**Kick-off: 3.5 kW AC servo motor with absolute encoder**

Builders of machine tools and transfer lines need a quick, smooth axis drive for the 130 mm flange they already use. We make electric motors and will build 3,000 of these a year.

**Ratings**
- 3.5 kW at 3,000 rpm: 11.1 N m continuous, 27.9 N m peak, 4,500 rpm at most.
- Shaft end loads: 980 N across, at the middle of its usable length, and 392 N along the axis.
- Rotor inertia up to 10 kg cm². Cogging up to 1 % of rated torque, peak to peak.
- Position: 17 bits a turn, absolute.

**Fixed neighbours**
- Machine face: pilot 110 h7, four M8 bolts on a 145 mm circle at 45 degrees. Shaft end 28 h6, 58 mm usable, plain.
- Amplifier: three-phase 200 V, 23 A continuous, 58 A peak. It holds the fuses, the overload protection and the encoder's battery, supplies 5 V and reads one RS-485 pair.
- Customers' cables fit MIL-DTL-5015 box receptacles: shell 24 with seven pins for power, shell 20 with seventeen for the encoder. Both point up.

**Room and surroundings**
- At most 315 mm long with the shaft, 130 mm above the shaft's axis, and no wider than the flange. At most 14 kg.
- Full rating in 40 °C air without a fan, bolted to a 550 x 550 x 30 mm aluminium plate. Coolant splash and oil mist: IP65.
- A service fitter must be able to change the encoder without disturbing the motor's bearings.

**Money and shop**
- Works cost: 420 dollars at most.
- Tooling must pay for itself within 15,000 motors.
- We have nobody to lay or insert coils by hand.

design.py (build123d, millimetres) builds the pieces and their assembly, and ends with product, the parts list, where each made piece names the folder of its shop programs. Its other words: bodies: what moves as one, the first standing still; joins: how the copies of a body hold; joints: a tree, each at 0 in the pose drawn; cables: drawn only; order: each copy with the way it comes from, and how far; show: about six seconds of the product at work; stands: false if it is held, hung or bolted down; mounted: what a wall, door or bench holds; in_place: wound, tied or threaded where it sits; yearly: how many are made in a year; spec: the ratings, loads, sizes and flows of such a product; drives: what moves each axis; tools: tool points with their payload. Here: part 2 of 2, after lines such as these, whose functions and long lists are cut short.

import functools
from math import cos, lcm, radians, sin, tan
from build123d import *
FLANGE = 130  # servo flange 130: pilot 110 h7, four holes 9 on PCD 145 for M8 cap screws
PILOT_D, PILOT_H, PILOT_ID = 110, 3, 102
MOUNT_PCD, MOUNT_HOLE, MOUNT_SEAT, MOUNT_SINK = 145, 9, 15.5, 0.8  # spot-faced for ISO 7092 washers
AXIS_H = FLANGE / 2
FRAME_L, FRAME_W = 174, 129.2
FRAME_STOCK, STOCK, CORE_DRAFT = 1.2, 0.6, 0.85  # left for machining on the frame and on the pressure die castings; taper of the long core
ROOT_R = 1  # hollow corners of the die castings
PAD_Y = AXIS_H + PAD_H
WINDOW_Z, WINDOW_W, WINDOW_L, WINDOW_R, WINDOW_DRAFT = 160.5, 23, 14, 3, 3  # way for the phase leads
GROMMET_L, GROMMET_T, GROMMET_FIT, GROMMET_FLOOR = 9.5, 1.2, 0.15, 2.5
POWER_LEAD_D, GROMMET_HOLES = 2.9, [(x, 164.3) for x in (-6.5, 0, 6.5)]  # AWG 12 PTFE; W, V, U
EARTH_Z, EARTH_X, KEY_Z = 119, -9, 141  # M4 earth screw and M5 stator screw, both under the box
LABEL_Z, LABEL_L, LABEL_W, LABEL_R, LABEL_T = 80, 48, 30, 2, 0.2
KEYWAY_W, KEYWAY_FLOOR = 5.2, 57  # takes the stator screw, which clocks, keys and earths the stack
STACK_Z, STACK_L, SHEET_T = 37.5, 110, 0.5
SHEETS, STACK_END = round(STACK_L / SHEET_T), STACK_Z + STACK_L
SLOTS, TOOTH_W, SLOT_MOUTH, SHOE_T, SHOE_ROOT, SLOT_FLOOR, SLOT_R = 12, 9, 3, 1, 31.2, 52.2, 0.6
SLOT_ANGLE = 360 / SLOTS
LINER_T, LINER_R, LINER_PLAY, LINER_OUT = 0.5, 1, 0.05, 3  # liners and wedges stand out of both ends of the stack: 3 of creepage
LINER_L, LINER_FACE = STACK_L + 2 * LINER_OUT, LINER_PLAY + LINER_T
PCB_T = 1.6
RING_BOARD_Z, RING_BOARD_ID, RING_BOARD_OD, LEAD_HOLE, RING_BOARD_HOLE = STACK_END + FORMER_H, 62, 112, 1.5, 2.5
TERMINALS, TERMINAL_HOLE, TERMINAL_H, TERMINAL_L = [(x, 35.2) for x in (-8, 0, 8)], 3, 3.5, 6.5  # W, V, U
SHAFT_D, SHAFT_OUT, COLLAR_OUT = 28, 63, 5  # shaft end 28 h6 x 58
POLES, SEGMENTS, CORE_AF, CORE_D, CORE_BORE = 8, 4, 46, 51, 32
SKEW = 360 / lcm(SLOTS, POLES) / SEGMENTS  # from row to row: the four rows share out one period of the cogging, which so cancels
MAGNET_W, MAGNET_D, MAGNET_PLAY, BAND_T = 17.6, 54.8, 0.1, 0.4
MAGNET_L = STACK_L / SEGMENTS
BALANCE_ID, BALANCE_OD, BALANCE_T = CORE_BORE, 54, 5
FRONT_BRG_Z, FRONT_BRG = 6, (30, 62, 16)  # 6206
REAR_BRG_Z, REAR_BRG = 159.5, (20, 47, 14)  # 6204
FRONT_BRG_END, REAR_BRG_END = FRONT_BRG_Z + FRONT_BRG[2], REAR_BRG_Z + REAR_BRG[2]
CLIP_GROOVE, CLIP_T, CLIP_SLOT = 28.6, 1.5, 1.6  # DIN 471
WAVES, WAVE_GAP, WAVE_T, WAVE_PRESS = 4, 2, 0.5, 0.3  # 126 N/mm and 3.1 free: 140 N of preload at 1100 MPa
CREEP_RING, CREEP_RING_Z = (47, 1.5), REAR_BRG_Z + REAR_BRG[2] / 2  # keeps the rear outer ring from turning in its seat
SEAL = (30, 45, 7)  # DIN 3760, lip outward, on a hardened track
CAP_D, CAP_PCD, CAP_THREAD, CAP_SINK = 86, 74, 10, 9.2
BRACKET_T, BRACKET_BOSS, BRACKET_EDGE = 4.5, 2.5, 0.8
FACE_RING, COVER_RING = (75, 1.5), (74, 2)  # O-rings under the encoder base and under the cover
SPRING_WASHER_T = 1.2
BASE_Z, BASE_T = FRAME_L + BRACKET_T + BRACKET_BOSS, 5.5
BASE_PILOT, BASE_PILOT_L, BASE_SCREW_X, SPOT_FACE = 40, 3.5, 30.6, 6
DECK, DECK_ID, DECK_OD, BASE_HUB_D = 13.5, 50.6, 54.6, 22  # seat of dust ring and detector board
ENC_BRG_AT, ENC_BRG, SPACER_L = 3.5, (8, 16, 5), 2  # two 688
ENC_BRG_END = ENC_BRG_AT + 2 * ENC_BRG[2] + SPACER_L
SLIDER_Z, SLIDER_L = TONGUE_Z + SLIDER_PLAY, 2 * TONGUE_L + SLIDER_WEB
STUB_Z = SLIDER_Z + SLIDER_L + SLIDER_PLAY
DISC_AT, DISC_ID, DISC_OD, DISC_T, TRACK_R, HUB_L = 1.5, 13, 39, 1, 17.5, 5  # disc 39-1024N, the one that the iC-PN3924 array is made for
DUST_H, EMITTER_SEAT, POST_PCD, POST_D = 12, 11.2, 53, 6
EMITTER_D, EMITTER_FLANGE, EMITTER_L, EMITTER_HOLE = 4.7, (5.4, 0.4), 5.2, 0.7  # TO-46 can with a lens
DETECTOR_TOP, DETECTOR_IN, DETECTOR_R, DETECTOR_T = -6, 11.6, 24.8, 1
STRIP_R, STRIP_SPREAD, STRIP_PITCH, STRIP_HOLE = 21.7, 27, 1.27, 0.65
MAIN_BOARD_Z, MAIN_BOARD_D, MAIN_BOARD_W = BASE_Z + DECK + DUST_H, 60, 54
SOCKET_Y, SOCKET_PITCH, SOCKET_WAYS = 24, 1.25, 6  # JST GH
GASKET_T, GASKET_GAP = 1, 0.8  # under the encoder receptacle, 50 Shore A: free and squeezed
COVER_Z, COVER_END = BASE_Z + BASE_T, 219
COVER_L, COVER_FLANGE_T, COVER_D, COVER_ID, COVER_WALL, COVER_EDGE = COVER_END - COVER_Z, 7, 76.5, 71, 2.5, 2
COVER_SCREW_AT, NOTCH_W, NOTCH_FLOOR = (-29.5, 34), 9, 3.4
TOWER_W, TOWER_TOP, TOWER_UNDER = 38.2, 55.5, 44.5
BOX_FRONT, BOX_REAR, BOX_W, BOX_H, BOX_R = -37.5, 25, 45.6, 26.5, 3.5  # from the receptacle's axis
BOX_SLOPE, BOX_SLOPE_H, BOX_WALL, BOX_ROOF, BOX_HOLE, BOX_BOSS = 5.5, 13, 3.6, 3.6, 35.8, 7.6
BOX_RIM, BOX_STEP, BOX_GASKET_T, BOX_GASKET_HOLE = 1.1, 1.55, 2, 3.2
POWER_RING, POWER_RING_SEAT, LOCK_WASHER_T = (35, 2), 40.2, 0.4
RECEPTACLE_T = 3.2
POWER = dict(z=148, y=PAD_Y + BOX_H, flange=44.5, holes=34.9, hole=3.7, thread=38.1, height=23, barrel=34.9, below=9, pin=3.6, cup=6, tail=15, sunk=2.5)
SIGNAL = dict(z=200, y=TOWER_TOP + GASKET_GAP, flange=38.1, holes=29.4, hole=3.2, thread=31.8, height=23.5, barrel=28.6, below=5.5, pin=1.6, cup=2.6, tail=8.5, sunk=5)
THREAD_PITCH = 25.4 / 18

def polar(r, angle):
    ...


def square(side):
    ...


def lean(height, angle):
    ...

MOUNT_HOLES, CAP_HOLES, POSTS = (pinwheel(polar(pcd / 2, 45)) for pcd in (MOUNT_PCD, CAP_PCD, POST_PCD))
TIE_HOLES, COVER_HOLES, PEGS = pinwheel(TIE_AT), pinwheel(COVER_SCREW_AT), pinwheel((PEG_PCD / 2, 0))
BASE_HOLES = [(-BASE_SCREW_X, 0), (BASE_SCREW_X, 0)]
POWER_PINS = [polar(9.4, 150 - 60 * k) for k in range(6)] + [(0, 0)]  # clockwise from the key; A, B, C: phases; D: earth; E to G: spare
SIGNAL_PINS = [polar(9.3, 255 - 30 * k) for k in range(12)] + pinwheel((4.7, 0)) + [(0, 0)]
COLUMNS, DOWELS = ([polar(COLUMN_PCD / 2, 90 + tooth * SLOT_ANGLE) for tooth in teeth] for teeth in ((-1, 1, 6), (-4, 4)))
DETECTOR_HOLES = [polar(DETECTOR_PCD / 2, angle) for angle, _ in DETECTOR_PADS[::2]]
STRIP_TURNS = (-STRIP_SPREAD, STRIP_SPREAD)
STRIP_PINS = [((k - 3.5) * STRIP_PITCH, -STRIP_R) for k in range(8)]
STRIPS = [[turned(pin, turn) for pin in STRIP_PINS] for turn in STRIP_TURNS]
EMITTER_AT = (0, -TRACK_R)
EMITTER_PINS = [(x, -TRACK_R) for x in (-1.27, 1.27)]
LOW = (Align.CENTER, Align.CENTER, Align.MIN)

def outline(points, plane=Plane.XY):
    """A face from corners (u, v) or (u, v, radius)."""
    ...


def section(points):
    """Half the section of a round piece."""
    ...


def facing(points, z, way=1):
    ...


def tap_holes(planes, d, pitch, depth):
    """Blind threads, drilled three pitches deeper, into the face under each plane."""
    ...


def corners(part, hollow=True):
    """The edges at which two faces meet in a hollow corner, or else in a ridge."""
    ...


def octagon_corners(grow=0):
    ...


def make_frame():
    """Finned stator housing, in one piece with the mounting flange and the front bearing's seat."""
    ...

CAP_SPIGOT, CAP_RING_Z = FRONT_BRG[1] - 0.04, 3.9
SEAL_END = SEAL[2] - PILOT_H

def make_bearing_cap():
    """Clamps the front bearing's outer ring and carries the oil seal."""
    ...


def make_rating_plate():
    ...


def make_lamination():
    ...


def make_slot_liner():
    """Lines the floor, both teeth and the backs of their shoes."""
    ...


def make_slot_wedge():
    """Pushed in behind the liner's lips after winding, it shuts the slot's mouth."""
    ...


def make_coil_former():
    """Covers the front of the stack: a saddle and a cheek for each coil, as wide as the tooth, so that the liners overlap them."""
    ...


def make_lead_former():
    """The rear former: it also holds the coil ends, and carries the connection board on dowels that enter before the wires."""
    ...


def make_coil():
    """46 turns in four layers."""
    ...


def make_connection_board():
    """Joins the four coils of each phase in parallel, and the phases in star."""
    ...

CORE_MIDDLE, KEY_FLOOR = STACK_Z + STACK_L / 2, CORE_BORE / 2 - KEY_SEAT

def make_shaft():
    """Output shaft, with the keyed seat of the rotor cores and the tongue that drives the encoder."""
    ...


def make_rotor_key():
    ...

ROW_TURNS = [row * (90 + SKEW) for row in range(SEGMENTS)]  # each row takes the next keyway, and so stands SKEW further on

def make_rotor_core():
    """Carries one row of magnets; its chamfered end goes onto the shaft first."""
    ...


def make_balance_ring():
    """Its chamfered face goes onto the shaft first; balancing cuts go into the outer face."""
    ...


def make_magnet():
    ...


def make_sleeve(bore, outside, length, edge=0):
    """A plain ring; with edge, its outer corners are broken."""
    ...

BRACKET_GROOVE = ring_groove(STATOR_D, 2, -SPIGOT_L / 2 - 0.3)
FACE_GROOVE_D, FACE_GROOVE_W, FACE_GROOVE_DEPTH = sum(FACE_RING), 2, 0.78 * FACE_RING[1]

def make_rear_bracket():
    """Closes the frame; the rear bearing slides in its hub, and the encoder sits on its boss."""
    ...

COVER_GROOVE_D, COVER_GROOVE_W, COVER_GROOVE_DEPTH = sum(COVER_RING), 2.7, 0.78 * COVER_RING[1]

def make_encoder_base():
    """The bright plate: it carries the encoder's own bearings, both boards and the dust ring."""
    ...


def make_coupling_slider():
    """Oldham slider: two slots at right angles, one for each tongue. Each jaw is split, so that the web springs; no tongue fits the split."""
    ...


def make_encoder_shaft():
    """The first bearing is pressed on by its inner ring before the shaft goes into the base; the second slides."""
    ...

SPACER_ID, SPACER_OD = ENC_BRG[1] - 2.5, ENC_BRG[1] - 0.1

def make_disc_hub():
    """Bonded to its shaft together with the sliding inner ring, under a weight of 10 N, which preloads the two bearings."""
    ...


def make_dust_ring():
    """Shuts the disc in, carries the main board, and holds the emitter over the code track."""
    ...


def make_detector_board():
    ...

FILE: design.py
def make_main_board():
    with BuildPart() as p:
        with BuildSketch():
            Circle(MAIN_BOARD_D / 2)
            Rectangle(MAIN_BOARD_W, 2 * MAIN_BOARD_D, mode=Mode.INTERSECT)
            with Locations(POSTS):
                Circle(2.7 / 2, mode=Mode.SUBTRACT)
            with Locations(STRIPS[0] + STRIPS[1]):
                Circle(STRIP_HOLE / 2, mode=Mode.SUBTRACT)
            with Locations(EMITTER_PINS):
                Circle(EMITTER_HOLE / 2, mode=Mode.SUBTRACT)
        extrude(amount=PCB_T)
    return p.part


TOWER_AT = SIGNAL["z"] - COVER_Z
TOWER_HOLES = [(x, TOWER_AT + z) for x, z in square(SIGNAL["holes"])]
TOWER_THREAD = 6


def tower_plane(y):
    """Sketches on it have x across and y along the axis, and are drawn downward."""
    return Plane((0, y, 0), x_dir=(1, 0, 0), z_dir=(0, -1, 0))


@functools.cache
def cover_room():
    deep = COVER_L - COVER_WALL
    with BuildPart() as p:
        revolve(section([(0, 0), (COVER_ID, 0), (COVER_ID - 2 * lean(deep, 1.7), deep, 1), (0, deep)]), Axis.Z)
    return p.part


@functools.cache
def tower_room():
    """Takes the receptacle's barrel above, and leads the harness down behind the flange."""
    half, rear = TOWER_W / 2 - COVER_WALL - 0.5, COVER_L - COVER_WALL - 0.5
    with BuildPart() as p:
        for front, depth in ((2 * TOWER_AT - rear, TOWER_TOP - TOWER_UNDER - COVER_WALL), (NOTCH_FLOOR, TOWER_TOP - COVER_ID / 2 + 8)):
            with BuildSketch(tower_plane(TOWER_TOP)):
                with Locations((0, (front + rear) / 2)):
                    Rectangle(2 * half, rear - front)
            extrude(amount=depth, taper=2)
        with BuildSketch(tower_plane(TOWER_TOP)):
            with Locations(TOWER_HOLES):
                Circle(3.3)
        extrude(amount=TOWER_TOP, taper=-2, mode=Mode.SUBTRACT)
    return p.part


@functools.cache
def cover_casting():
    half, wide, front = TOWER_W / 2, TOWER_W / 2 + lean(COVER_L, 0.9), 2 * TOWER_AT - COVER_L
    side = [(wide - lean(-front, 2), front, 2), (wide, 0), (half, COVER_L)]
    with BuildPart() as p:
        extrude(outline(side + [(-x, *rest) for x, *rest in side[::-1]], tower_plane(TOWER_TOP)), TOWER_TOP / 2)
        extrude(outline([(0, 0), (TOWER_UNDER, 0), (TOWER_UNDER + lean(1 - front, 3), front - 1), (0, front - 1)], Plane.YZ), TOWER_W, both=True, mode=Mode.SUBTRACT)
        extrude(outline(octagon_corners(-0.2)), COVER_FLANGE_T, taper=2)
        with BuildSketch(Plane.XY.offset(COVER_FLANGE_T)):
            with PolarLocations(0, 4), Locations(Location(COVER_SCREW_AT, 135)), Locations((NOTCH_W / 2, 0)):
                SlotOverall(2 * NOTCH_W, NOTCH_W)
        extrude(amount=NOTCH_FLOOR - COVER_FLANGE_T, taper=4, mode=Mode.SUBTRACT)
        revolve(section([(0, 0), (COVER_D, 0), (COVER_D - 2 * lean(COVER_L, 1.2), COVER_L), (0, COVER_L)]), Axis.Z)
        fillet([e for e in p.faces().sort_by(Axis.Z)[-1].edges() if e.center().Y < TOWER_TOP - 1], COVER_EDGE)
        add(cover_room(), mode=Mode.SUBTRACT)
        add(tower_room(), mode=Mode.SUBTRACT)
        fillet(corners(p.part), 0.6)
    return p.part


def make_encoder_cover():
    with BuildPart() as p:
        add(cover_casting())
        with Locations(facing(COVER_HOLES, NOTCH_FLOOR)):
            Hole(4.5 / 2, NOTCH_FLOOR)
        tap_holes([Plane((x, TOWER_TOP, z), z_dir=(0, 1, 0)) for x, z in TOWER_HOLES], 3, 0.5, TOWER_THREAD)
    return p.part


# ================================================================ connector box; its x runs to the rear and its z up
def box_corners(inset):
    front, rear, half, r = BOX_FRONT + inset, BOX_REAR - inset, BOX_W / 2 - inset, max(BOX_R - inset, 2.2)
    return [(front, -half, r), (rear, -half, r), (rear, half, r), (front, half, r)]


def box_side(inset, top):
    """The box from the side, with its sloping shoulder."""
    front, rear = BOX_FRONT + inset, BOX_REAR - inset
    knee = BOX_H - BOX_SLOPE_H - inset / 2
    return [(front - lean(1, 2.5), -STOCK - 1), (rear + lean(1, 2.5), -STOCK - 1), (rear - lean(top + STOCK, 2.5), top, 1), (front + BOX_SLOPE - lean(inset, 20), top, 2.5),
            (front + lean(knee + STOCK, 2.5), knee, 20)]


@functools.cache
def box_room():
    reach = BOX_BOSS / 2
    with BuildPart() as p:
        with BuildSketch(Plane.XY.offset(-STOCK)):
            Rectangle(-4 * BOX_FRONT, BOX_W - 2 * BOX_WALL)
        extrude(amount=BOX_H, taper=1.8)
        extrude(outline(box_side(BOX_WALL, BOX_H - BOX_ROOF), Plane.XZ), BOX_W, both=True, mode=Mode.INTERSECT)
        with BuildSketch(Plane.XY.offset(-STOCK)):
            for x, y in square(POWER["holes"]):
                with Locations((x + reach * (x > 0), y + reach * (1 if y > 0 else -1))):
                    RectangleRounded(BOX_BOSS * (1 + (x > 0)), 2 * BOX_BOSS, 2.5)
        extrude(amount=BOX_H, taper=-1.5, mode=Mode.SUBTRACT)
    return p.part


@functools.cache
def box_casting():
    top = BOX_H + STOCK
    with BuildPart() as p:
        extrude(outline(box_corners(0), Plane.XY.offset(-STOCK)), BOX_H + 2, taper=1)
        extrude(outline(box_side(0, top), Plane.XZ), BOX_W, both=True, mode=Mode.INTERSECT)
        add(box_room(), mode=Mode.SUBTRACT)
        fillet(corners(p.part), ROOT_R)
        extrude(outline(box_corners(BOX_RIM + STOCK), Plane.XY.offset(-STOCK)), BOX_STEP, taper=3, mode=Mode.SUBTRACT)
        with BuildSketch(Plane.XY.offset(top)):
            Circle(BOX_HOLE / 2)
        extrude(amount=-BOX_ROOF - STOCK, taper=3, mode=Mode.SUBTRACT)
    return p.part


def make_connector_box():
    with BuildPart() as p:
        add(box_casting())
        split(bisect_by=Plane.XY)
        split(bisect_by=Plane.XY.offset(BOX_H), keep=Keep.BOTTOM)
        extrude(outline(box_corners(BOX_RIM)), BOX_STEP, mode=Mode.SUBTRACT)
        with Locations((0, 0, BOX_H)):
            Hole(POWER_RING_SEAT / 2, BOX_STEP)
        with Locations(facing(square(POWER["holes"]), BOX_H)):
            Hole(3.4 / 2, BOX_H)
    return p.part


def box_gasket_window():
    """Clears the leads and the earth screw, and keeps 3 mm of rubber round each screw hole."""
    half, neck = BOX_W / 2 - 4.4, POWER["holes"] / 2 - 4.6
    front, rear = BOX_FRONT + 4.4, BOX_REAR - 4.4
    side = [(front, neck, 2), (-neck, neck), (3 - neck, half, 2), (neck - 3, half, 2), (neck, neck), (rear, neck, 2)]
    return side[::-1] + [(x, -y, *r) for x, y, *r in side]


BOX_GASKET = box_corners(BOX_RIM + 0.2)


def make_box_gasket():
    """Self-adhesive: it is stuck into the box's recess before the box goes on."""
    with BuildPart() as p:
        with BuildSketch():
            add(outline(BOX_GASKET))
            add(outline(box_gasket_window()), mode=Mode.SUBTRACT)
            with Locations(square(POWER["holes"])):
                Circle(BOX_GASKET_HOLE / 2, mode=Mode.SUBTRACT)
        extrude(amount=BOX_GASKET_T)
    return p.part


def make_lead_grommet():
    """Plugs the frame's window, and grips each phase lead, so that no pull reaches the connection board."""
    window = lambda grow: RectangleRounded(WINDOW_W + 2 * grow, WINDOW_L + 2 * grow, WINDOW_R + grow)
    with BuildPart() as p:
        with BuildSketch():
            window(GROMMET_FIT)
        extrude(amount=-GROMMET_L, taper=WINDOW_DRAFT)
        with BuildSketch():
            window(1)
        extrude(amount=GROMMET_T, taper=WINDOW_DRAFT)
        with BuildSketch(Plane.XY.offset(GROMMET_T)):
            window(GROMMET_FIT - GROMMET_T + lean(GROMMET_T, WINDOW_DRAFT))
        extrude(amount=GROMMET_FLOOR - GROMMET_L - GROMMET_T, taper=WINDOW_DRAFT, mode=Mode.SUBTRACT)
        with Locations([(x, WINDOW_Z - z) for x, z in GROMMET_HOLES]):
            Hole((POWER_LEAD_D - 0.1) / 2, GROMMET_L)
    return p.part


# ================================================================ bought pieces
def make_receptacle(size, pins):
    """Metal shell and rubber insert."""
    d, top, bore = size["thread"], size["height"], size["thread"] - 5
    root, start = d - 1.5, RECEPTACLE_T + 3.5
    turns = int((top - 3 - start) / THREAD_PITCH)
    thread = [(dia, start + (k + part) * THREAD_PITCH) for k in range(turns) for dia, part in ((root, 0), (d, 0.42), (d, 0.58))]
    with BuildPart() as p:
        with BuildSketch():
            RectangleRounded(size["flange"], size["flange"], 3)
            with Locations(square(size["holes"])):
                Circle(size["hole"] / 2, mode=Mode.SUBTRACT)
        extrude(amount=RECEPTACLE_T)
        revolve(section([(0, -size["below"]), (size["barrel"], -size["below"]), (size["barrel"], 0), (root, 0), *thread, (root, start + turns * THREAD_PITCH),
                         (root, top - 0.5), (root - 1, top), (bore + 0.6, top), (bore, top - 0.6), (bore, start), (0, start)]), Axis.Z)
        with Locations((-bore / 2, 0, start)):
            Box(2.6, 1.6, top - start - 1.5, align=LOW)
        with Locations(facing(pins, start)):
            Hole((size["pin"] - 0.04) / 2, start + size["below"])
    return p.part


def make_contact(size):
    """A pin with a round nose, and its solder cup."""
    d, cup, tip, tail = size["pin"], size["cup"], size["height"] - size["sunk"], -size["tail"]
    with BuildPart() as p:
        revolve(section([(0, tip), (d, tip, 0.45 * d), (d, -size["below"]), (cup, -size["below"]), (cup, tail), (0.7 * cup, tail), (0.7 * cup, tail + 0.9 * cup), (0, tail + 0.9 * cup)]), Axis.Z)
    return p.part


def make_flange_gasket(size):
    with BuildPart() as p:
        with BuildSketch():
            RectangleRounded(size["flange"], size["flange"], 3)
            Circle(size["barrel"] / 2 + 0.2, mode=Mode.SUBTRACT)
            with Locations(square(size["holes"])):
                Circle(size["hole"] / 2, mode=Mode.SUBTRACT)
        extrude(amount=GASKET_T)
    return p.part


def make_bearing(size):
    """Inner ring, and outer ring with both shields and the row of balls."""
    bore, outside, width = size
    deep, pitch = outside - bore, (bore + outside) / 2
    ball, land = 0.3 * deep, round(bore + 0.32 * deep, 1)
    with BuildPart() as inner:
        add(make_sleeve(bore, land, width))
        with Locations((0, 0, width / 2)):
            Torus(pitch / 2, ball / 2 + 0.05, mode=Mode.SUBTRACT)
    with BuildPart() as outer:
        add(make_sleeve(land + 0.6, outside, width, 0.3))
        with Locations((0, 0, width / 2)):
            Cylinder((outside - 0.32 * deep) / 2, 0.88 * width, mode=Mode.SUBTRACT)
            Torus(pitch / 2, ball / 2)
    return inner.part, outer.part


def make_oil_seal():
    bore, outside, width = SEAL
    with BuildPart() as p:
        revolve(section([(bore + 1, 0), (outside - 0.6, 0), (outside + 0.2, 0.5), (outside + 0.2, width - 0.5), (outside - 0.6, width), (outside - 3.5, width),
                         (outside - 3.5, 1.8), (bore + 5, 1.8, 0.6), (bore + 5, width - 1), (bore + 1.5, width - 1), (bore - 0.4, width - 2), (bore + 2, 2)]), Axis.Z)
    return p.part


def make_circlip():
    with BuildPart() as p:
        with BuildSketch():
            with Locations((0, -0.8)):
                Circle(CLIP_GROOVE / 2 + 2.7)
            with Locations([(x, CLIP_GROOVE / 2 + 2.2) for x in (-3.2, 3.2)]):
                Circle(2.6)
                Circle(1, mode=Mode.SUBTRACT)
            Circle(CLIP_GROOVE / 2, mode=Mode.SUBTRACT)
            Rectangle(2, CLIP_GROOVE, align=(Align.CENTER, Align.MIN), mode=Mode.SUBTRACT)
        extrude(amount=CLIP_T)
    return p.part


def make_wave_washer():
    """A closed ring with four waves."""
    inner, outer, rise = BASE_PILOT, REAR_BRG[1] - 0.6, (WAVE_GAP + WAVE_PRESS - WAVE_T) / 2
    with BuildPart() as wave:
        for k in range(13):
            with BuildSketch(Rot(0, 0, 30 * k / WAVES) * Plane.XZ.location):
                with Locations(((inner + outer) / 4, WAVE_GAP / 2 + rise * sin(radians(30 * k)))):
                    Rectangle((outer - inner) / 2, WAVE_T)
        loft()
    with BuildPart() as p:
        with PolarLocations(0, WAVES):
            add(wave.part)
    return p.part


def make_o_ring(bore, cord):
    with BuildPart() as p:
        Torus((bore + cord) / 2, cord / 2)
    return p.part


def shank(d, length):
    return [(0, -length), (0.76 * d, -length), (d, 0.12 * d - length)]


def hex_socket(key, top, depth):
    with BuildSketch(Plane.XY.offset(top)) as sk:
        RegularPolygon(key / 2, 6, major_radius=False)
    extrude(sk.sketch, -depth, mode=Mode.SUBTRACT)


def make_cap_screw(d, length):
    head, key = {2.5: (4.5, 2), 3: (5.5, 2.5), 4: (7, 3), 5: (8.5, 4)}[d]
    with BuildPart() as p:
        revolve(section([*shank(d, length), (d, 0), (head, 0), (head, 0.9 * d), (0.9 * head, d), (0, d)]), Axis.Z)
        hex_socket(key, d, 0.55 * d)
    return p.part


def make_countersunk_screw(d, length):
    head = 2.24 * d
    with BuildPart() as p:
        revolve(section([*shank(d, length), (d, (d - head) / 2), (head, 0), (0, 0)]), Axis.Z)
        hex_socket(2.5, 0, 0.44 * d)
    return p.part


def make_pan_screw(d, length):
    head, high = {2: 4, 2.2: 4.2, 3: 5.6, 4: 8}[d], 0.8 * d - 0.1 * (d == 4)
    with BuildPart() as p:
        revolve(section([*shank(d, length), (d, 0), (head, 0), (head, high, 0.55 * high), (0, high)]), Axis.Z)
        with BuildSketch(Plane.XY.offset(high)):
            Rectangle(d, 0.22 * d)
            Rectangle(0.22 * d, d)
        extrude(amount=-0.55 * high, mode=Mode.SUBTRACT)
    return p.part


def make_set_screw(d, length):
    with BuildPart() as p:
        revolve(section([*shank(d, length), (d, 0), (0, 0)]), Axis.Z)
        hex_socket(d / 2, 0, 0.6 * d)
    return p.part


def make_spring_washer(d):
    with BuildPart() as p:
        with BuildSketch():
            Circle({4: 7, 5: 8.8}[d] / 2)
            Circle((d + 0.1) / 2, mode=Mode.SUBTRACT)
            Rectangle(0.5, d, align=(Align.CENTER, Align.MIN), mode=Mode.SUBTRACT)
        extrude(amount=SPRING_WASHER_T)
    return p.part


def make_lock_washer():
    """Its teeth bite through the receptacle's finish."""
    with BuildPart() as p:
        with BuildSketch():
            Circle(6 / 2)
            Circle(3.2 / 2, mode=Mode.SUBTRACT)
            with PolarLocations(6 / 2, 9):
                Rectangle(1.2, 0.4, mode=Mode.SUBTRACT)
        extrude(amount=LOCK_WASHER_T)
    return p.part


LUG_T, LUG_L, BARREL_D = 0.8, 10, 4.6


def barrel(plane, length):
    """A crimp barrel for AWG 12 wire, open toward the plane's normal."""
    revolve(plane * section([(0, -length), (BARREL_D, -length), (BARREL_D, 0), (BARREL_D - 1, 0), (BARREL_D - 1, 1 - length), (0, 1 - length)]), Axis(plane.origin, plane.z_dir))


def make_earth_lug():
    with BuildPart() as p:
        with BuildSketch():
            Circle(4)
            Rectangle(LUG_L - 2, 3, align=(Align.MIN, Align.CENTER))
            Circle(4.3 / 2, mode=Mode.SUBTRACT)
        extrude(amount=LUG_T)
        barrel(Plane((LUG_L, 0, BARREL_D / 2 + 0.3), z_dir=(1, 0, 0)), 5.5)
    return p.part


def make_phase_terminal():
    with BuildPart() as p:
        revolve(section([(0, -PCB_T - 1), (TERMINAL_HOLE - 0.2, -PCB_T - 1), (TERMINAL_HOLE - 0.2, 0), (5, 0), (5, TERMINAL_H + 1.5), (0, TERMINAL_H + 1.5)]), Axis.Z)
        barrel(Plane((0, TERMINAL_L, TERMINAL_H), z_dir=(0, 1, 0)), TERMINAL_L - 1)
    return p.part


def make_emitter():
    flange, thick = EMITTER_FLANGE
    with BuildPart() as p:
        revolve(section([(0, -thick), (flange, -thick), (flange, 0), (EMITTER_D, 0), (EMITTER_D, EMITTER_L - 1.4), (4, EMITTER_L - 1.4), (4, EMITTER_L, 1.3), (0, EMITTER_L)]), Axis.Z)
        with BuildSketch():
            with Locations([(x, 0) for x, _ in EMITTER_PINS]):
                Circle(0.45 / 2)
        extrude(amount=-3.5)
    return p.part


def make_pin_strip():
    with BuildPart() as p:
        with Locations((0, -STRIP_R)):
            Box(len(STRIP_PINS) * STRIP_PITCH, 2, 1.5, align=LOW)
        with BuildSketch(Plane.XY.offset(-DETECTOR_T - 0.6)):
            with Locations(STRIP_PINS):
                Rectangle(0.4, 0.4)
        extrude(amount=DUST_H + PCB_T + 1.4)
    return p.part


PLUG_W, PLUG_T, PLUG_Z, PLUG_OUT = (SOCKET_WAYS + 1) * SOCKET_PITCH, 2.6, 0.7, 5


def plug_section(width):
    """Keyed by a rib along its top."""
    half, top = width / 2, PLUG_Z + PLUG_T
    return outline([(-half, PLUG_Z), (half, PLUG_Z), (half, top), (2, top), (2, top + 0.5), (-2, top + 0.5), (-2, top), (-half, top)], Plane.XZ.offset(1))


def make_socket():
    with BuildPart() as p:
        Box(PLUG_W + 2, 4.1, 4.3, align=LOW)
        extrude(plug_section(PLUG_W - 0.04), 4, dir=(0, 1, 0), mode=Mode.SUBTRACT)
    return p.part


def make_plug():
    with BuildPart() as p:
        extrude(plug_section(PLUG_W), PLUG_OUT + 1, dir=(0, 1, 0))
    return p.part


# ================================================================ assembly
MOTOR = Location(Plane((0, 0, AXIS_H), x_dir=(0, 1, 0), z_dir=(1, 0, 0)))
MAIN_BOARD_TOP, HUB_Z = MAIN_BOARD_Z + PCB_T, BASE_Z + ENC_BRG_END
ENC_BRG_Z = [BASE_Z + ENC_BRG_AT, HUB_Z - ENC_BRG[2]]
SQUEEZE = (GASKET_T + GASKET_GAP) / 2
CAP_RING, BRACKET_RING = (59, 1.5), (114, 2)


def at(z, place=(0, 0), turn=0, flip=False):
    """A place in the motor's own frame."""
    return MOTOR * Pos(*place, z) * Rot(0, 0, turn) * Rot(0, 180 * flip, 0)


def magnet_turn(row, pole):
    return pole * 360 / POLES - row * SKEW


def on_top(z, y, place=(0, 0)):
    """An upright place, y above the axis."""
    return Pos(z + place[0], place[1], AXIS_H + y)


if __name__ == "__main__":
    lamination, liner, wedge, coil, core = make_lamination(), make_slot_liner(), make_slot_wedge(), make_coil(), make_rotor_core()
    magnet, balance_ring, terminal, strip = make_magnet(), make_balance_ring(), make_phase_terminal(), make_pin_strip()
    front_inner, front_outer = make_bearing(FRONT_BRG)
    rear_inner, rear_outer = make_bearing(REAR_BRG)
    small_inner, small_outer = make_bearing(ENC_BRG)
    power_contact, signal_contact, spring_washer = make_contact(POWER), make_contact(SIGNAL), make_spring_washer(5)
    cap_screw, tie_screw, cover_screw = make_countersunk_screw(4, 12), make_cap_screw(5, 16), make_cap_screw(4, 16)
    base_screw, board_screw, detector_screw = make_cap_screw(3, 12), make_cap_screw(2.5, 20), make_pan_screw(2, 6)
    box_screw, receptacle_screw, former_screw, lock_washer = make_cap_screw(3, 35), make_pan_screw(3, 8), make_pan_screw(2.2, 6.5), make_lock_washer()
    assembly = Compound(children=[
        at(0) * make_frame(),  # Frame-1
        at(0) * make_bearing_cap(),  # Bearing cap-1
        at(CAP_RING_Z) * make_o_ring(*CAP_RING),  # Cap O-ring-1

        at(SEAL_END, flip=True) * make_oil_seal(),  # Oil seal-1
        *[at((CAP_SINK - 2.24 * 4) / 2 - PILOT_H, hole, flip=True) * cap_screw for hole in CAP_HOLES],  # Cap screw
        Pos(LABEL_Z, FRAME_W / 2, AXIS_H) * Rot(-90, 0, 0) * make_rating_plate(),  # Rating plate-1
        *[at(STACK_Z + k * SHEET_T) * lamination for k in range(SHEETS)],  # Lamination
        *[at(STACK_Z - LINER_OUT, turn=(k + 0.5) * SLOT_ANGLE) * liner for k in range(SLOTS)],  # Slot liner
        *[at(STACK_Z - LINER_OUT, turn=(k + 0.5) * SLOT_ANGLE) * wedge for k in range(SLOTS)],  # Slot wedge
        at(STACK_Z, flip=True) * make_coil_former(),  # Coil former-1
        at(STACK_END) * make_lead_former(),  # Lead former-1
        *[at(STACK_Z, turn=k * SLOT_ANGLE) * coil for k in range(SLOTS)],  # Coil
        at(RING_BOARD_Z) * make_connection_board(),  # Connection board-1
        *[at(RING_BOARD_Z + PCB_T, place) * former_screw for place in COLUMNS],  # Former screw
        *[at(RING_BOARD_Z + PCB_T, place) * terminal for place in TERMINALS],  # Phase terminal
        at(0) * make_shaft(),  # Shaft-1
        on_top(CORE_MIDDLE, KEY_FLOOR) * make_rotor_key(),  # Rotor key-1
        *[at(STACK_Z + (row + 1) * MAGNET_L, turn=-turn, flip=True) * core for row, turn in enumerate(ROW_TURNS)],  # Rotor core
        *[at(STACK_Z + row * MAGNET_L, turn=magnet_turn(row, k)) * magnet for row in range(SEGMENTS) for k in range(POLES)],  # Magnet
        at(STACK_Z) * make_sleeve(MAGNET_D, MAGNET_D + 2 * BAND_T, STACK_L),  # Rotor band-1
        at(STACK_Z, flip=True) * balance_ring,  # Balance ring-1
        at(STACK_END + BALANCE_T, flip=True) * balance_ring,  # Balance ring-2
        at(FRONT_BRG_Z) * front_inner,  # Front bearing inner ring-1
        at(FRONT_BRG_Z) * front_outer,  # Front bearing outer ring-1
        at(FRONT_BRG_Z - CLIP_T) * make_circlip(),  # Circlip-1
        at(REAR_BRG_Z) * rear_inner,  # Rear bearing inner ring-1
        at(REAR_BRG_Z) * rear_outer,  # Rear bearing outer ring-1
        at(REAR_BRG_END) * make_wave_washer(),  # Wave washer-1
        at(FRAME_L) * make_rear_bracket(),  # Rear bracket-1
        at(CREEP_RING_Z) * make_o_ring(*CREEP_RING),  # Bearing O-ring-1
        at(FRAME_L + BRACKET_GROOVE[2] + BRACKET_GROOVE[0] / 2) * make_o_ring(*BRACKET_RING),  # Bracket O-ring-1
        *[at(FRAME_L + BRACKET_T, hole) * spring_washer for hole in TIE_HOLES],  # Spring washer
        *[at(FRAME_L + BRACKET_T + SPRING_WASHER_T, hole) * tie_screw for hole in TIE_HOLES],  # Bracket screw
        at(BASE_Z - FACE_GROOVE_DEPTH / 2) * make_o_ring(*FACE_RING),  # Base O-ring-1
        at(SLIDER_Z) * make_coupling_slider(),  # Coupling slider-1
        at(BASE_Z) * make_encoder_base(),  # Encoder base-1
        *[at(BASE_Z + BASE_T, hole) * base_screw for hole in BASE_HOLES],  # Base screw
        at(STUB_Z) * make_encoder_shaft(),  # Encoder shaft-1
        *[at(z) * small_inner for z in ENC_BRG_Z],  # Encoder bearing inner ring
        *[at(z) * small_outer for z in ENC_BRG_Z],  # Encoder bearing outer ring
        at(ENC_BRG_Z[1] - SPACER_L) * make_sleeve(SPACER_ID, SPACER_OD, SPACER_L),  # Bearing spacer-1
        at(HUB_Z) * make_disc_hub(),  # Disc hub-1
        at(HUB_Z + DISC_AT) * make_sleeve(DISC_ID, DISC_OD, DISC_T),  # Code disc-1
        at(BASE_Z + DECK) * make_detector_board(),  # Detector board-1
        *[at(BASE_Z + DECK + DETECTOR_T, hole) * detector_screw for hole in DETECTOR_HOLES],  # Detector screw
        *[at(BASE_Z + DECK + DETECTOR_T, turn=turn) * strip for turn in STRIP_TURNS],  # Pin strip
        at(BASE_Z + DECK) * make_dust_ring(),  # Dust ring-1
        at(BASE_Z + DECK + EMITTER_SEAT, EMITTER_AT, flip=True) * make_emitter(),  # Emitter-1
        at(MAIN_BOARD_Z) * make_main_board(),  # Main board-1
        *[at(MAIN_BOARD_TOP, post) * board_screw for post in POSTS],  # Board screw
        at(MAIN_BOARD_TOP, (0, SOCKET_Y)) * make_socket(),  # Harness socket-1
        at(MAIN_BOARD_TOP, (0, SOCKET_Y)) * make_plug(),  # Harness plug-1
        at(COVER_Z - COVER_GROOVE_DEPTH / 2) * make_o_ring(*COVER_RING),  # Cover O-ring-1
        at(COVER_Z) * make_encoder_cover(),  # Encoder cover-1
        *[at(COVER_Z + NOTCH_FLOOR, hole) * cover_screw for hole in COVER_HOLES],  # Cover screw
        on_top(SIGNAL["z"], SIGNAL["y"] - SQUEEZE) * make_flange_gasket(SIGNAL),  # Encoder receptacle gasket-1
        on_top(SIGNAL["z"], SIGNAL["y"]) * make_receptacle(SIGNAL, SIGNAL_PINS),  # Encoder receptacle-1
        *[on_top(SIGNAL["z"], SIGNAL["y"], pin) * signal_contact for pin in SIGNAL_PINS],  # Signal contact
        *[on_top(SIGNAL["z"], SIGNAL["y"] + RECEPTACLE_T, hole) * receptacle_screw for hole in square(SIGNAL["holes"])],  # Receptacle screw
        on_top(KEY_Z, KEYWAY_FLOOR + 10) * make_set_screw(5, 10),  # Stator screw-1
        on_top(WINDOW_Z, PAD_Y) * Rot(0, 0, 90) * make_lead_grommet(),  # Lead grommet-1
        on_top(EARTH_Z, PAD_Y, (0, EARTH_X)) * Rot(0, 0, 90) * make_earth_lug(),  # Earth lug-1
        on_top(EARTH_Z, PAD_Y + LUG_T, (0, EARTH_X)) * make_spring_washer(4),  # Earth washer-1
        on_top(EARTH_Z, PAD_Y + LUG_T + SPRING_WASHER_T, (0, EARTH_X)) * make_pan_screw(4, 8),  # Earth screw-1
        on_top(POWER["z"], PAD_Y + (BOX_STEP - BOX_GASKET_T) / 2) * make_box_gasket(),  # Box gasket-1
        on_top(POWER["z"], PAD_Y) * make_connector_box(),  # Connector box-1
        on_top(POWER["z"], POWER["y"] - BOX_STEP / 2) * make_o_ring(*POWER_RING),  # Receptacle O-ring-1
        on_top(POWER["z"], POWER["y"]) * make_receptacle(POWER, POWER_PINS),  # Power receptacle-1
        *[on_top(POWER["z"], POWER["y"], pin) * power_contact for pin in POWER_PINS],  # Power contact
        *[on_top(POWER["z"], POWER["y"] + RECEPTACLE_T, hole) * lock_washer for hole in square(POWER["holes"])],  # Box washer
        *[on_top(POWER["z"], POWER["y"] + RECEPTACLE_T + LOCK_WASHER_T, hole) * box_screw for hole in square(POWER["holes"])],  # Box screw
    ])


def copies(name, count):
    return [f"{name}-{k + 1}" for k in range(count)]


def made(folder, material, finish):
    return {"folder": folder, "material": material, "finish": finish}


def bought(name, material, finish, grams, **more):
    return {"bought": name, "material": material, "finish": finish, "grams": grams, **more}


def put(names, way=None, travel=20):
    return {"put": [names] if isinstance(names, str) else names, **({"from": list(way), "travel": travel} if way else {})}


def pole_row(row):
    """One rotor core, with each magnet laid straight into its pocket."""
    steps = [put(MAGNETS[row * POLES + k], (0, *polar(1, 90 + magnet_turn(row, k))), 8) for k in range(POLES)]
    return {"group": f"row {row + 1}", "steps": [put(CORES[row]), *steps]}


def lead(d, colour, points):
    """A wire through places (along the axis, across, above the axis), each with its heading."""
    return {"d": d, "finish": colour + " plastic", "through": [["stator", [z, x, AXIS_H + y], list(way)] for (z, x, y), way in points]}


FRONT, REAR, UP, DOWN, FAR = (-1, 0, 0), (1, 0, 0), (0, 0, 1), (0, 0, -1), (0, 1, 0)
STACK, LINERS, COILS, MAGNETS = copies("Lamination", SHEETS), copies("Slot liner", SLOTS), copies("Coil", SLOTS), copies("Magnet", POLES * SEGMENTS)
WEDGES, CORES, FORMERS = copies("Slot wedge", SLOTS), copies("Rotor core", SEGMENTS), ("Coil former-1", "Lead former-1")
POWER_CONTACTS, SIGNAL_CONTACTS = copies("Power contact", len(POWER_PINS)), copies("Signal contact", len(SIGNAL_PINS))
PAINT, LEAD_Z = "#1c2221 paint", RING_BOARD_Z + PCB_T + TERMINAL_H
SHAFT_LOAD_AT = [-(SHAFT_OUT + COLLAR_OUT) / 2, 0, AXIS_H]

# The leads lie in loops in the box, so that the receptacle lifts out to be soldered; bends of three diameters or more
PHASE_ROUTES = {
    "black": [(162, -6.5, 67), (156, -9, 71.5), (136.5, -10.5, 69.5), (125.5, -11.5, 74), (121, -5.5, 79.5), (122, 5.5, 80), (130, 11.5, 79), (148.5, 6, 69.5)],
    "white": [(160, 1, 70), (152, 0, 75.5), (140.5, -9.5, 79), (126.5, -11, 86), (118, -6.5, 82), (119, 1.5, 76.5), (137.5, 11.5, 69), (145, 11, 71.5)],
    "red": [(164, 10, 73.5), (158, 11, 81), (143, 15, 81), (134, 12, 83.5), (126, -1.5, 88), (126, -9.5, 80.5), (130.5, -7, 71), (137, 0.5, 70.5)],
}
EARTH_ROUTE = [(122, 8.5, 71.5), (129.5, 11, 73), (139, 6.5, 72), (147.5, 1, 69), (153.5, -3.5, 72)]
HARNESS_BEND, HARNESS_FOLDS = 3.1, (194.5, 211)  # folded twice in the tower, so that the cover comes off before the plug is pulled


def cup(size, pin):
    return size["z"] + pin[0], pin[1], size["y"] - size["tail"]


def power_lead(colour, held, route, pin):
    """From the places where it is held, each with its heading, it curves along its route to a contact."""
    places = [held[-1][0], *route, cup(POWER, pin)]
    legs = [(Vector(b) - Vector(a)).normalized() for a, b in zip(places, places[1:])]
    return lead(POWER_LEAD_D, colour, [*held, *zip(places[1:], [*[(a + b).normalized() for a, b in zip(legs, legs[1:])], UP])])


def through_grommet(terminal, hole):
    (x, y), (across, z), floor = terminal, hole, PAD_Y - GROMMET_L
    return [((LEAD_Z, x, y + TERMINAL_L), UP), ((z, across, floor), UP), ((z, across, floor + GROMMET_FLOOR), UP)]


def signal_lead(colour, way, pin):
    r, (front, rear), (z, x, y) = HARNESS_BEND, HARNESS_FOLDS, cup(SIGNAL, pin)
    plug, lane, low = MAIN_BOARD_TOP + PLUG_Z + PLUG_T / 2, (way - 2.5) * SOCKET_PITCH, y - 5 * r
    return lead(0.9, colour, [((plug, lane, SOCKET_Y + PLUG_OUT), UP), ((plug - r, lane, low), FRONT), ((front, lane, low), FRONT), ((front - r, lane, low + r), UP),
                            ((front, lane, low + 2 * r), REAR), ((rear, x, low + 2 * r), REAR), ((rear + r, x, low + 3 * r), UP), ((rear, x, y - r), FRONT),
                            ((z + r, x, y - r), FRONT), ((z, x, y), UP)])


product = {
    "name": "AC servo motor, 3.5 kW, 130 mm flange",
    "yearly": 3000,
    "pieces": {
        "Frame": made("frame", "aluminium A356", PAINT),
        "Bearing cap": made("bearing_cap", "free-cutting steel 11SMnPb30", "blackened steel"),
        "Rating plate": made("rating_plate", "PET", "#d8d8d2 plastic"),
        "Lamination": made("lamination", "electrical steel M400-50A", "steel"),
        # The insulation is class F (155 C), as are the wire's enamel and the solvent-free epoxy varnish; PEI and PPS are V0 by nature.
        "Slot liner": made("slot_liner", "PEI", "#eee8d0 plastic"),
        "Slot wedge": made("slot_wedge", "PEI", "#eee8d0 plastic"),
        "Coil former": made("coil_former", "PPS-GF40", "#e2d8b0 plastic"),
        "Lead former": made("lead_former", "PPS-GF40", "#e2d8b0 plastic"),
        "Coil": made("coil", "copper", "copper"),
        "Connection board": made("connection_board", "FR4", "green plastic"),
        "Shaft": made("shaft", "steel C45", "steel"),
        "Rotor core": made("rotor_core", "sintered steel", "steel"),  # plain iron powder, which is soft magnetic
        "Balance ring": made("balance_ring", "stainless steel 303", "stainless steel"),
        "Rear bracket": made("rear_bracket", "aluminium A380", PAINT),
        "Coupling slider": made("coupling_slider", "PPSU", "#c9b590 plastic"),
        "Encoder base": made("encoder_base", "aluminium A380", "aluminium"),
        "Encoder shaft": made("encoder_shaft", "stainless steel 303", "stainless steel"),
        "Bearing spacer": made("bearing_spacer", "brass C360", "brass"),
        "Disc hub": made("disc_hub", "brass C360", "brass"),
        "Detector board": made("detector_board", "FR4", "green plastic"),
        "Dust ring": made("dust_ring", "PBT-GF30 V0", "black plastic"),
        "Main board": made("main_board", "FR4", "green plastic"),
        "Encoder cover": made("encoder_cover", "aluminium A380", PAINT),
        "Box gasket": made("box_gasket", "rubber NBR", "black rubber"),
        "Lead grommet": made("lead_grommet", "rubber NBR", "black rubber"),
        "Connector box": made("connector_box", "aluminium A380", PAINT),
        "Magnet": bought("NdFeB N42SH pole segment 17.6 x 4.4 x 27.5, nickel plated", "neodymium", "nickel", 14.2),
        "Rotor key": bought("parallel key 4 x 4 x 100, round ends", "steel C45", "steel", 12),
        "Rotor band": bought("glass-fibre banding tape, resin impregnated, class F", "glass fibre", "#3a3524 plastic", 14),
        "Front bearing inner ring": bought("deep-groove ball bearing 6206-2RZ C3, 30 x 62 x 16", "steel", "steel", 60),
        "Front bearing outer ring": bought("deep-groove ball bearing 6206-2RZ C3, 30 x 62 x 16", "steel", "steel", 140),
        "Rear bearing inner ring": {"bought": "BEARING 6204"},  # sealed, C3 clearance
        "Rear bearing outer ring": {"bought": "BEARING 6204"},
        "Encoder bearing inner ring": {"bought": "BEARING 688"},  # shielded
        "Encoder bearing outer ring": {"bought": "BEARING 688"},
        "Circlip": bought("circlip DIN 471 30 x 1.5", "spring steel", "blackened steel", 3.3, flexible=True),
        "Wave washer": bought("bearing preload wave washer 40 x 46.4 x 0.5, four waves, 3.1 free, 140 N at 2", "spring steel", "blackened steel", 1.7, flexible=True),
        "Oil seal": bought("oil seal DIN 3760 A 30 x 45 x 7", "rubber NBR", "black rubber", 9),
        "Cap O-ring": {"bought": "ORING %gx%g" % CAP_RING},
        "Bracket O-ring": {"bought": "ORING %gx%g" % BRACKET_RING},
        "Bearing O-ring": {"bought": "ORING %gx%g" % CREEP_RING},
        "Base O-ring": {"bought": "ORING %gx%g" % FACE_RING},
        "Cover O-ring": {"bought": "ORING %gx%g" % COVER_RING},
        "Receptacle O-ring": {"bought": "ORING %gx%g" % POWER_RING},
        "Code disc": bought("chrome-on-glass nonius code disc 39-1024N, 39 x 13 x 1, tracks about R17.5", "glass", "clear", 2.7),
        "Emitter": bought("encoder LED, infrared 850 nm, 50 mA, TO-46 with collimating lens", "steel", "gold", 0.3),
        "Pin strip": bought("board stacker 1 x 8, 1.27 pitch, 1 A", "brass", "gold", 0.4),
        "Harness socket": bought("JST SM06B-GHS-TB socket, 1 A", "PA6", "#efe9d8 plastic", 0.2),
        "Harness plug": bought("JST GHR-06V-S plug, 1 A", "PA6", "#efe9d8 plastic", 0.1),
        "Phase terminal": bought("right-angle crimp terminal for boards, 4 mm2, 60 A peak", "copper", "tin", 1.5),
        "Earth lug": bought("ring lug M4, 4 mm2", "copper", "tin", 0.8),
        "Power receptacle": bought("sealed box receptacle MS3102E24-10P, conductive black zinc finish, 500 V 46 A", "aluminium", "#232823 paint", 52),
        "Power contact": bought("pin contact size 8, gold plated, 46 A", "brass", "gold", 4),
        "Encoder receptacle": bought("sealed box receptacle MS3102E20-29P, 13 A", "aluminium", "#232823 paint", 36),
        "Signal contact": bought("pin contact size 16, silver plated, 13 A", "brass", "silver", 0.6),
        "Encoder receptacle gasket": bought("flange gasket for shell size 20", "rubber NBR", "black rubber", 1),
        "Spring washer": bought("spring washer DIN 7980 5", "spring steel", "blackened steel", 0.4),
        "Earth washer": bought("spring washer DIN 7980 4", "spring steel", "zinc steel", 0.2),
        "Box washer": bought("serrated lock washer DIN 6798 A 3.2", "spring steel", "blackened steel", 0.05),
        # Screws that have no spring washer go in with thread locker, which is not among the joins
        "Stator screw": {"bought": "ISO4026 M5x10"},
        "Cap screw": {"bought": "ISO10642 M4x12", "finish": "blackened steel"},
        "Bracket screw": {"bought": "ISO4762 M5x16", "finish": "blackened steel"},
        "Cover screw": {"bought": "ISO4762 M4x16", "finish": "blackened steel"},
        "Former screw": {"bought": "TAPPING 2.2x6.5"},
        "Base screw": {"bought": "ISO4762 M3x12"},
        "Board screw": {"bought": "ISO4762 M2.5x20"},
        "Detector screw": {"bought": "ISO7045 M2x6"},
        "Box screw": {"bought": "ISO4762 M3x35", "finish": "blackened steel"},
        "Receptacle screw": {"bought": "ISO7045 M3x8", "finish": "stainless steel"},
        "Earth screw": {"bought": "ISO7045 M4x8"},
    },
    "bodies": {
        "stator": ["Frame-1"],
        "rotor": ["Shaft-1", "Rotor key-1", *CORES, *MAGNETS, "Rotor band-1", *copies("Balance ring", 2), "Front bearing inner ring-1", "Circlip-1", "Rear bearing inner ring-1",
                  "Coupling slider-1", "Encoder shaft-1", *copies("Encoder bearing inner ring", 2), "Disc hub-1", "Code disc-1"],
    },
    "joins": [
        *[[a, b, "glue"] for a, b in zip(STACK, STACK[1:])],  # bonding varnish on the strip
        *[[sheet, "Frame-1", "glue"] for sheet in STACK],
        *[[former, sheet, "glue"] for former, sheet in zip(FORMERS, (STACK[0], STACK[-1]))],  # the varnish of the dip, which also bonds coils and liners
        *[[liner, STACK[SHEETS // 2], "glue"] for liner in LINERS],
        *[[wedge, liner, "glue"] for wedge, liner in zip(WEDGES, LINERS)],
        *[[coil, former, "linked"] for coil in COILS for former in FORMERS],  # wound tight over both
        *[[coil, "Connection board-1", "solder"] for coil in COILS],
        *[[terminal, "Connection board-1", "solder"] for terminal in copies("Phase terminal", 3)],
        *[[core, "Shaft-1", "glue"] for core in CORES],
        *[[magnet, CORES[k // POLES], "glue"] for k, magnet in enumerate(MAGNETS)],
        *[[magnet, "Rotor band-1", "glue"] for magnet in MAGNETS],
        *[[ring, "Shaft-1", "glue"] for ring in copies("Balance ring", 2)],
        *[[ring, "Shaft-1", "press"] for ring in ("Front bearing inner ring-1", "Rear bearing inner ring-1")],
        ["Circlip-1", "Shaft-1", "snap"],
        ["Oil seal-1", "Bearing cap-1", "press"],
        ["Lead grommet-1", "Frame-1", "press"],
        ["Rating plate-1", "Frame-1", "glue"],
        ["Box gasket-1", "Connector box-1", "glue"],
        *[[ring, "Encoder base-1", "glue"] for ring in copies("Encoder bearing outer ring", 2)],
        ["Encoder bearing inner ring-1", "Encoder shaft-1", "press"],
        ["Encoder bearing inner ring-2", "Encoder shaft-1", "glue"],
        ["Disc hub-1", "Encoder shaft-1", "glue"],
        ["Code disc-1", "Disc hub-1", "glue"],
        *[[strip, board, "solder"] for strip in copies("Pin strip", 2) for board in ("Detector board-1", "Main board-1")],
        ["Emitter-1", "Main board-1", "solder"],
        ["Harness socket-1", "Main board-1", "solder"],
        ["Harness plug-1", "Harness socket-1", "press"],  # it also has a latch
        *[[pin, "Power receptacle-1", "press"] for pin in POWER_CONTACTS],  # the contacts of both come set in a rubber insert
        *[[pin, "Encoder receptacle-1", "press"] for pin in SIGNAL_CONTACTS],
    ],
    "joints": [{"name": "shaft", "type": "hinge", "on": "stator", "moves": "rotor", "at": [FRONT_BRG_Z + FRONT_BRG[2] / 2, 0, AXIS_H], "axis": [1, 0, 0]}],
    # 46 turns a phase give 0.5 N m/A with warm, skewed magnets: 23 A rated, 58 A peak; 3000 rpm at rated torque, 4500 rpm at most.
    "drives": [{"joint": "shaft", "by": [STACK[SHEETS // 2], MAGNETS[POLES]],
                "rated": 11.1, "peak": 27.9, "speed": 27000, "brake": False}],
    "tools": [{"on": "Shaft-1", "at": SHAFT_LOAD_AT, "payload_kg": 100}],
    # Rails, all from the separate amplifier, which also holds the fuses, the battery, the stop circuit and the overload protection:
    #   motor    three-phase 200 V, 23 A rated, 58 A peak: power contacts A, B, C, AWG 12 PTFE leads, phase terminals, connection board, coils
    #   earth    power contact D, AWG 12 green-yellow lead, lug and screw in the frame; box and shell through their bare faces and the serrated washers
    #   encoder  5 V, 0.15 A, and the 3.6 V battery: signal contacts, AWG 26 harness, plug, main board; its 5 V step-up feeds array and emitter by the pin strips
    #   data     one RS-485 pair and the shield, in the same harness
    "cables": [
        *[power_lead(colour, through_grommet(terminal, hole), route, pin)
          for terminal, hole, (colour, route), pin in zip(TERMINALS, GROMMET_HOLES, PHASE_ROUTES.items(), POWER_PINS[2::-1])],
        power_lead("green", [((EARTH_Z, EARTH_X + LUG_L, PAD_Y + BARREL_D / 2 + 0.3), FAR)], EARTH_ROUTE, POWER_PINS[3]),
        *[signal_lead(colour, way, pin) for way, (colour, pin) in enumerate(zip(("green", "orange", "white", "blue", "black", "red"), SIGNAL_PINS))],
    ],
    "order": [
        put("Frame-1"),
        {"group": "wound stator", "steps": [
            put(STACK[0]), *[put(sheet, REAR, 2) for sheet in STACK[1:]],
            put(LINERS, REAR, LINER_L), put("Coil former-1", FRONT), put("Lead former-1", REAR),
            *[{"put": [coil], "in_place": "wound"} for coil in COILS], put(WEDGES, FRONT, LINER_L + 14),
            {"group": "connection board", "steps": [put("Connection board-1"), put(copies("Phase terminal", 3), REAR)]},
            put("@connection board", REAR), put(copies("Former screw", len(COLUMNS)), REAR)]},
        put("@wound stator", REAR, 157), put("Stator screw-1", UP, 12), put("Lead grommet-1", UP, 12),
        {"group": "bracket", "steps": [put("Rear bracket-1"), put("Bracket O-ring-1", FRONT, 25), put("Wave washer-1", FRONT, 25), put("Bearing O-ring-1", FRONT, 25)]},
        put("@bracket", REAR, 30),
        put(copies("Spring washer", 4), REAR), put(copies("Bracket screw", 4), REAR, 25),
        # The magnets are bonded unmagnetised. The rotor is magnetised and balanced when whole, and its bearings are warmed on.
        {"group": "rotor", "steps": [
            put("Shaft-1"), put("Balance ring-1", REAR, 149), put("Rotor key-1", UP),
            *[step for row in range(SEGMENTS) for step in (pole_row(row), put(f"@row {row + 1}", REAR, 143))],
            put("Balance ring-2", REAR, 35), {"put": ["Rotor band-1"], "in_place": "wound"},
            put(["Rear bearing inner ring-1", "Rear bearing outer ring-1"], REAR, 25),
            put(["Front bearing inner ring-1", "Front bearing outer ring-1"], FRONT, 90), put("Circlip-1", FRONT, 75)]},
        # It goes in between centres, the rear one reaching through the bracket, until the front bearing stops on the frame's shoulder.
        put("@rotor", FRONT, 185),
        {"group": "cap", "steps": [put("Bearing cap-1"), put("Cap O-ring-1", REAR), put("Oil seal-1", FRONT)]},
        put("@cap", FRONT, 75),
        put(copies("Cap screw", 4), FRONT),
        put("Earth lug-1", UP), put("Earth washer-1", UP), put("Earth screw-1", UP),
        {"group": "box", "steps": [put("Connector box-1"), put("Box gasket-1", DOWN)]},
        put("@box", UP), put("Receptacle O-ring-1", UP),
        {"group": "power receptacle", "steps": [put("Power receptacle-1"), put(POWER_CONTACTS, DOWN, 35)]},
        put("@power receptacle", UP, 25), put(copies("Box washer", 4), UP, 25), put(copies("Box screw", 4), UP, 70),
        put("Base O-ring-1", REAR), put("Coupling slider-1", REAR),
        {"group": "encoder", "steps": [
            put("Encoder base-1"),
            {"group": "spindle", "steps": [put("Encoder shaft-1"), put(["Encoder bearing inner ring-1", "Encoder bearing outer ring-1"], REAR)]},
            put("@spindle", REAR, 25), put("Bearing spacer-1", REAR), put(["Encoder bearing inner ring-2", "Encoder bearing outer ring-2"], REAR),
            {"group": "detector", "steps": [put("Detector board-1"), put(copies("Pin strip", 2), REAR)]},
            put("@detector", REAR), put("Disc hub-1", REAR), put("Code disc-1", REAR),
            put(copies("Detector screw", 2), REAR),  # tightened once the array is set to the turning disc, by its signals under a lamp
            put("Dust ring-1", REAR), put("Emitter-1", REAR),
            {"group": "main board", "steps": [put("Main board-1"), put("Harness socket-1", REAR)]},
            put("@main board", REAR), put(copies("Board screw", 4), REAR, 30)]},
        # Direct current holds the rotor, and the encoder's tongue is set square to it by a gauge on the base's holes.
        put("@encoder", REAR), put(copies("Base screw", 2), REAR, 40),
        put("Harness plug-1", UP), put("Cover O-ring-1", REAR, 35),  # the plug hangs on the harness from the cover, which is held close by
        {"group": "cover", "steps": [
            put("Encoder cover-1"), put("Encoder receptacle gasket-1", UP),
            {"group": "encoder receptacle", "steps": [put("Encoder receptacle-1"), put(SIGNAL_CONTACTS, DOWN, 35)]},
            put("@encoder receptacle", UP), put(copies("Receptacle screw", 4), UP, 35)]},
        put("@cover", REAR, 40), put(copies("Cover screw", 4), REAR, 50),
        put("Rating plate-1", FAR),
    ],
    "show": [{"move": {"shaft": 720}, "seconds": 1.5}, {"move": {"shaft": 630}, "seconds": 1}, {"move": {"shaft": -360}, "seconds": 2}, {"move": {"shaft": 0}, "seconds": 1.5}],
    "stands": False,
    "mounted": ["Frame-1"],
    "spec": {
        "size": [SHAFT_OUT + COVER_END, FLANGE, 182], "grams": 12000, "volts": 200, "watts": 3500, "ip": 65,
        "mates": [["Frame-1", f"PCD {MOUNT_PCD}"]],
        "loads": [{"on": "Shaft-1", "newtons": 980, "way": [0, 0, -1], "at": SHAFT_LOAD_AT},
                  {"on": "Shaft-1", "newtons": 392, "way": [1, 0, 0], "at": [-SHAFT_OUT, 0, AXIS_H]},
                  {"joint": "shaft", "newton_metres": 27.9}],
    },
}
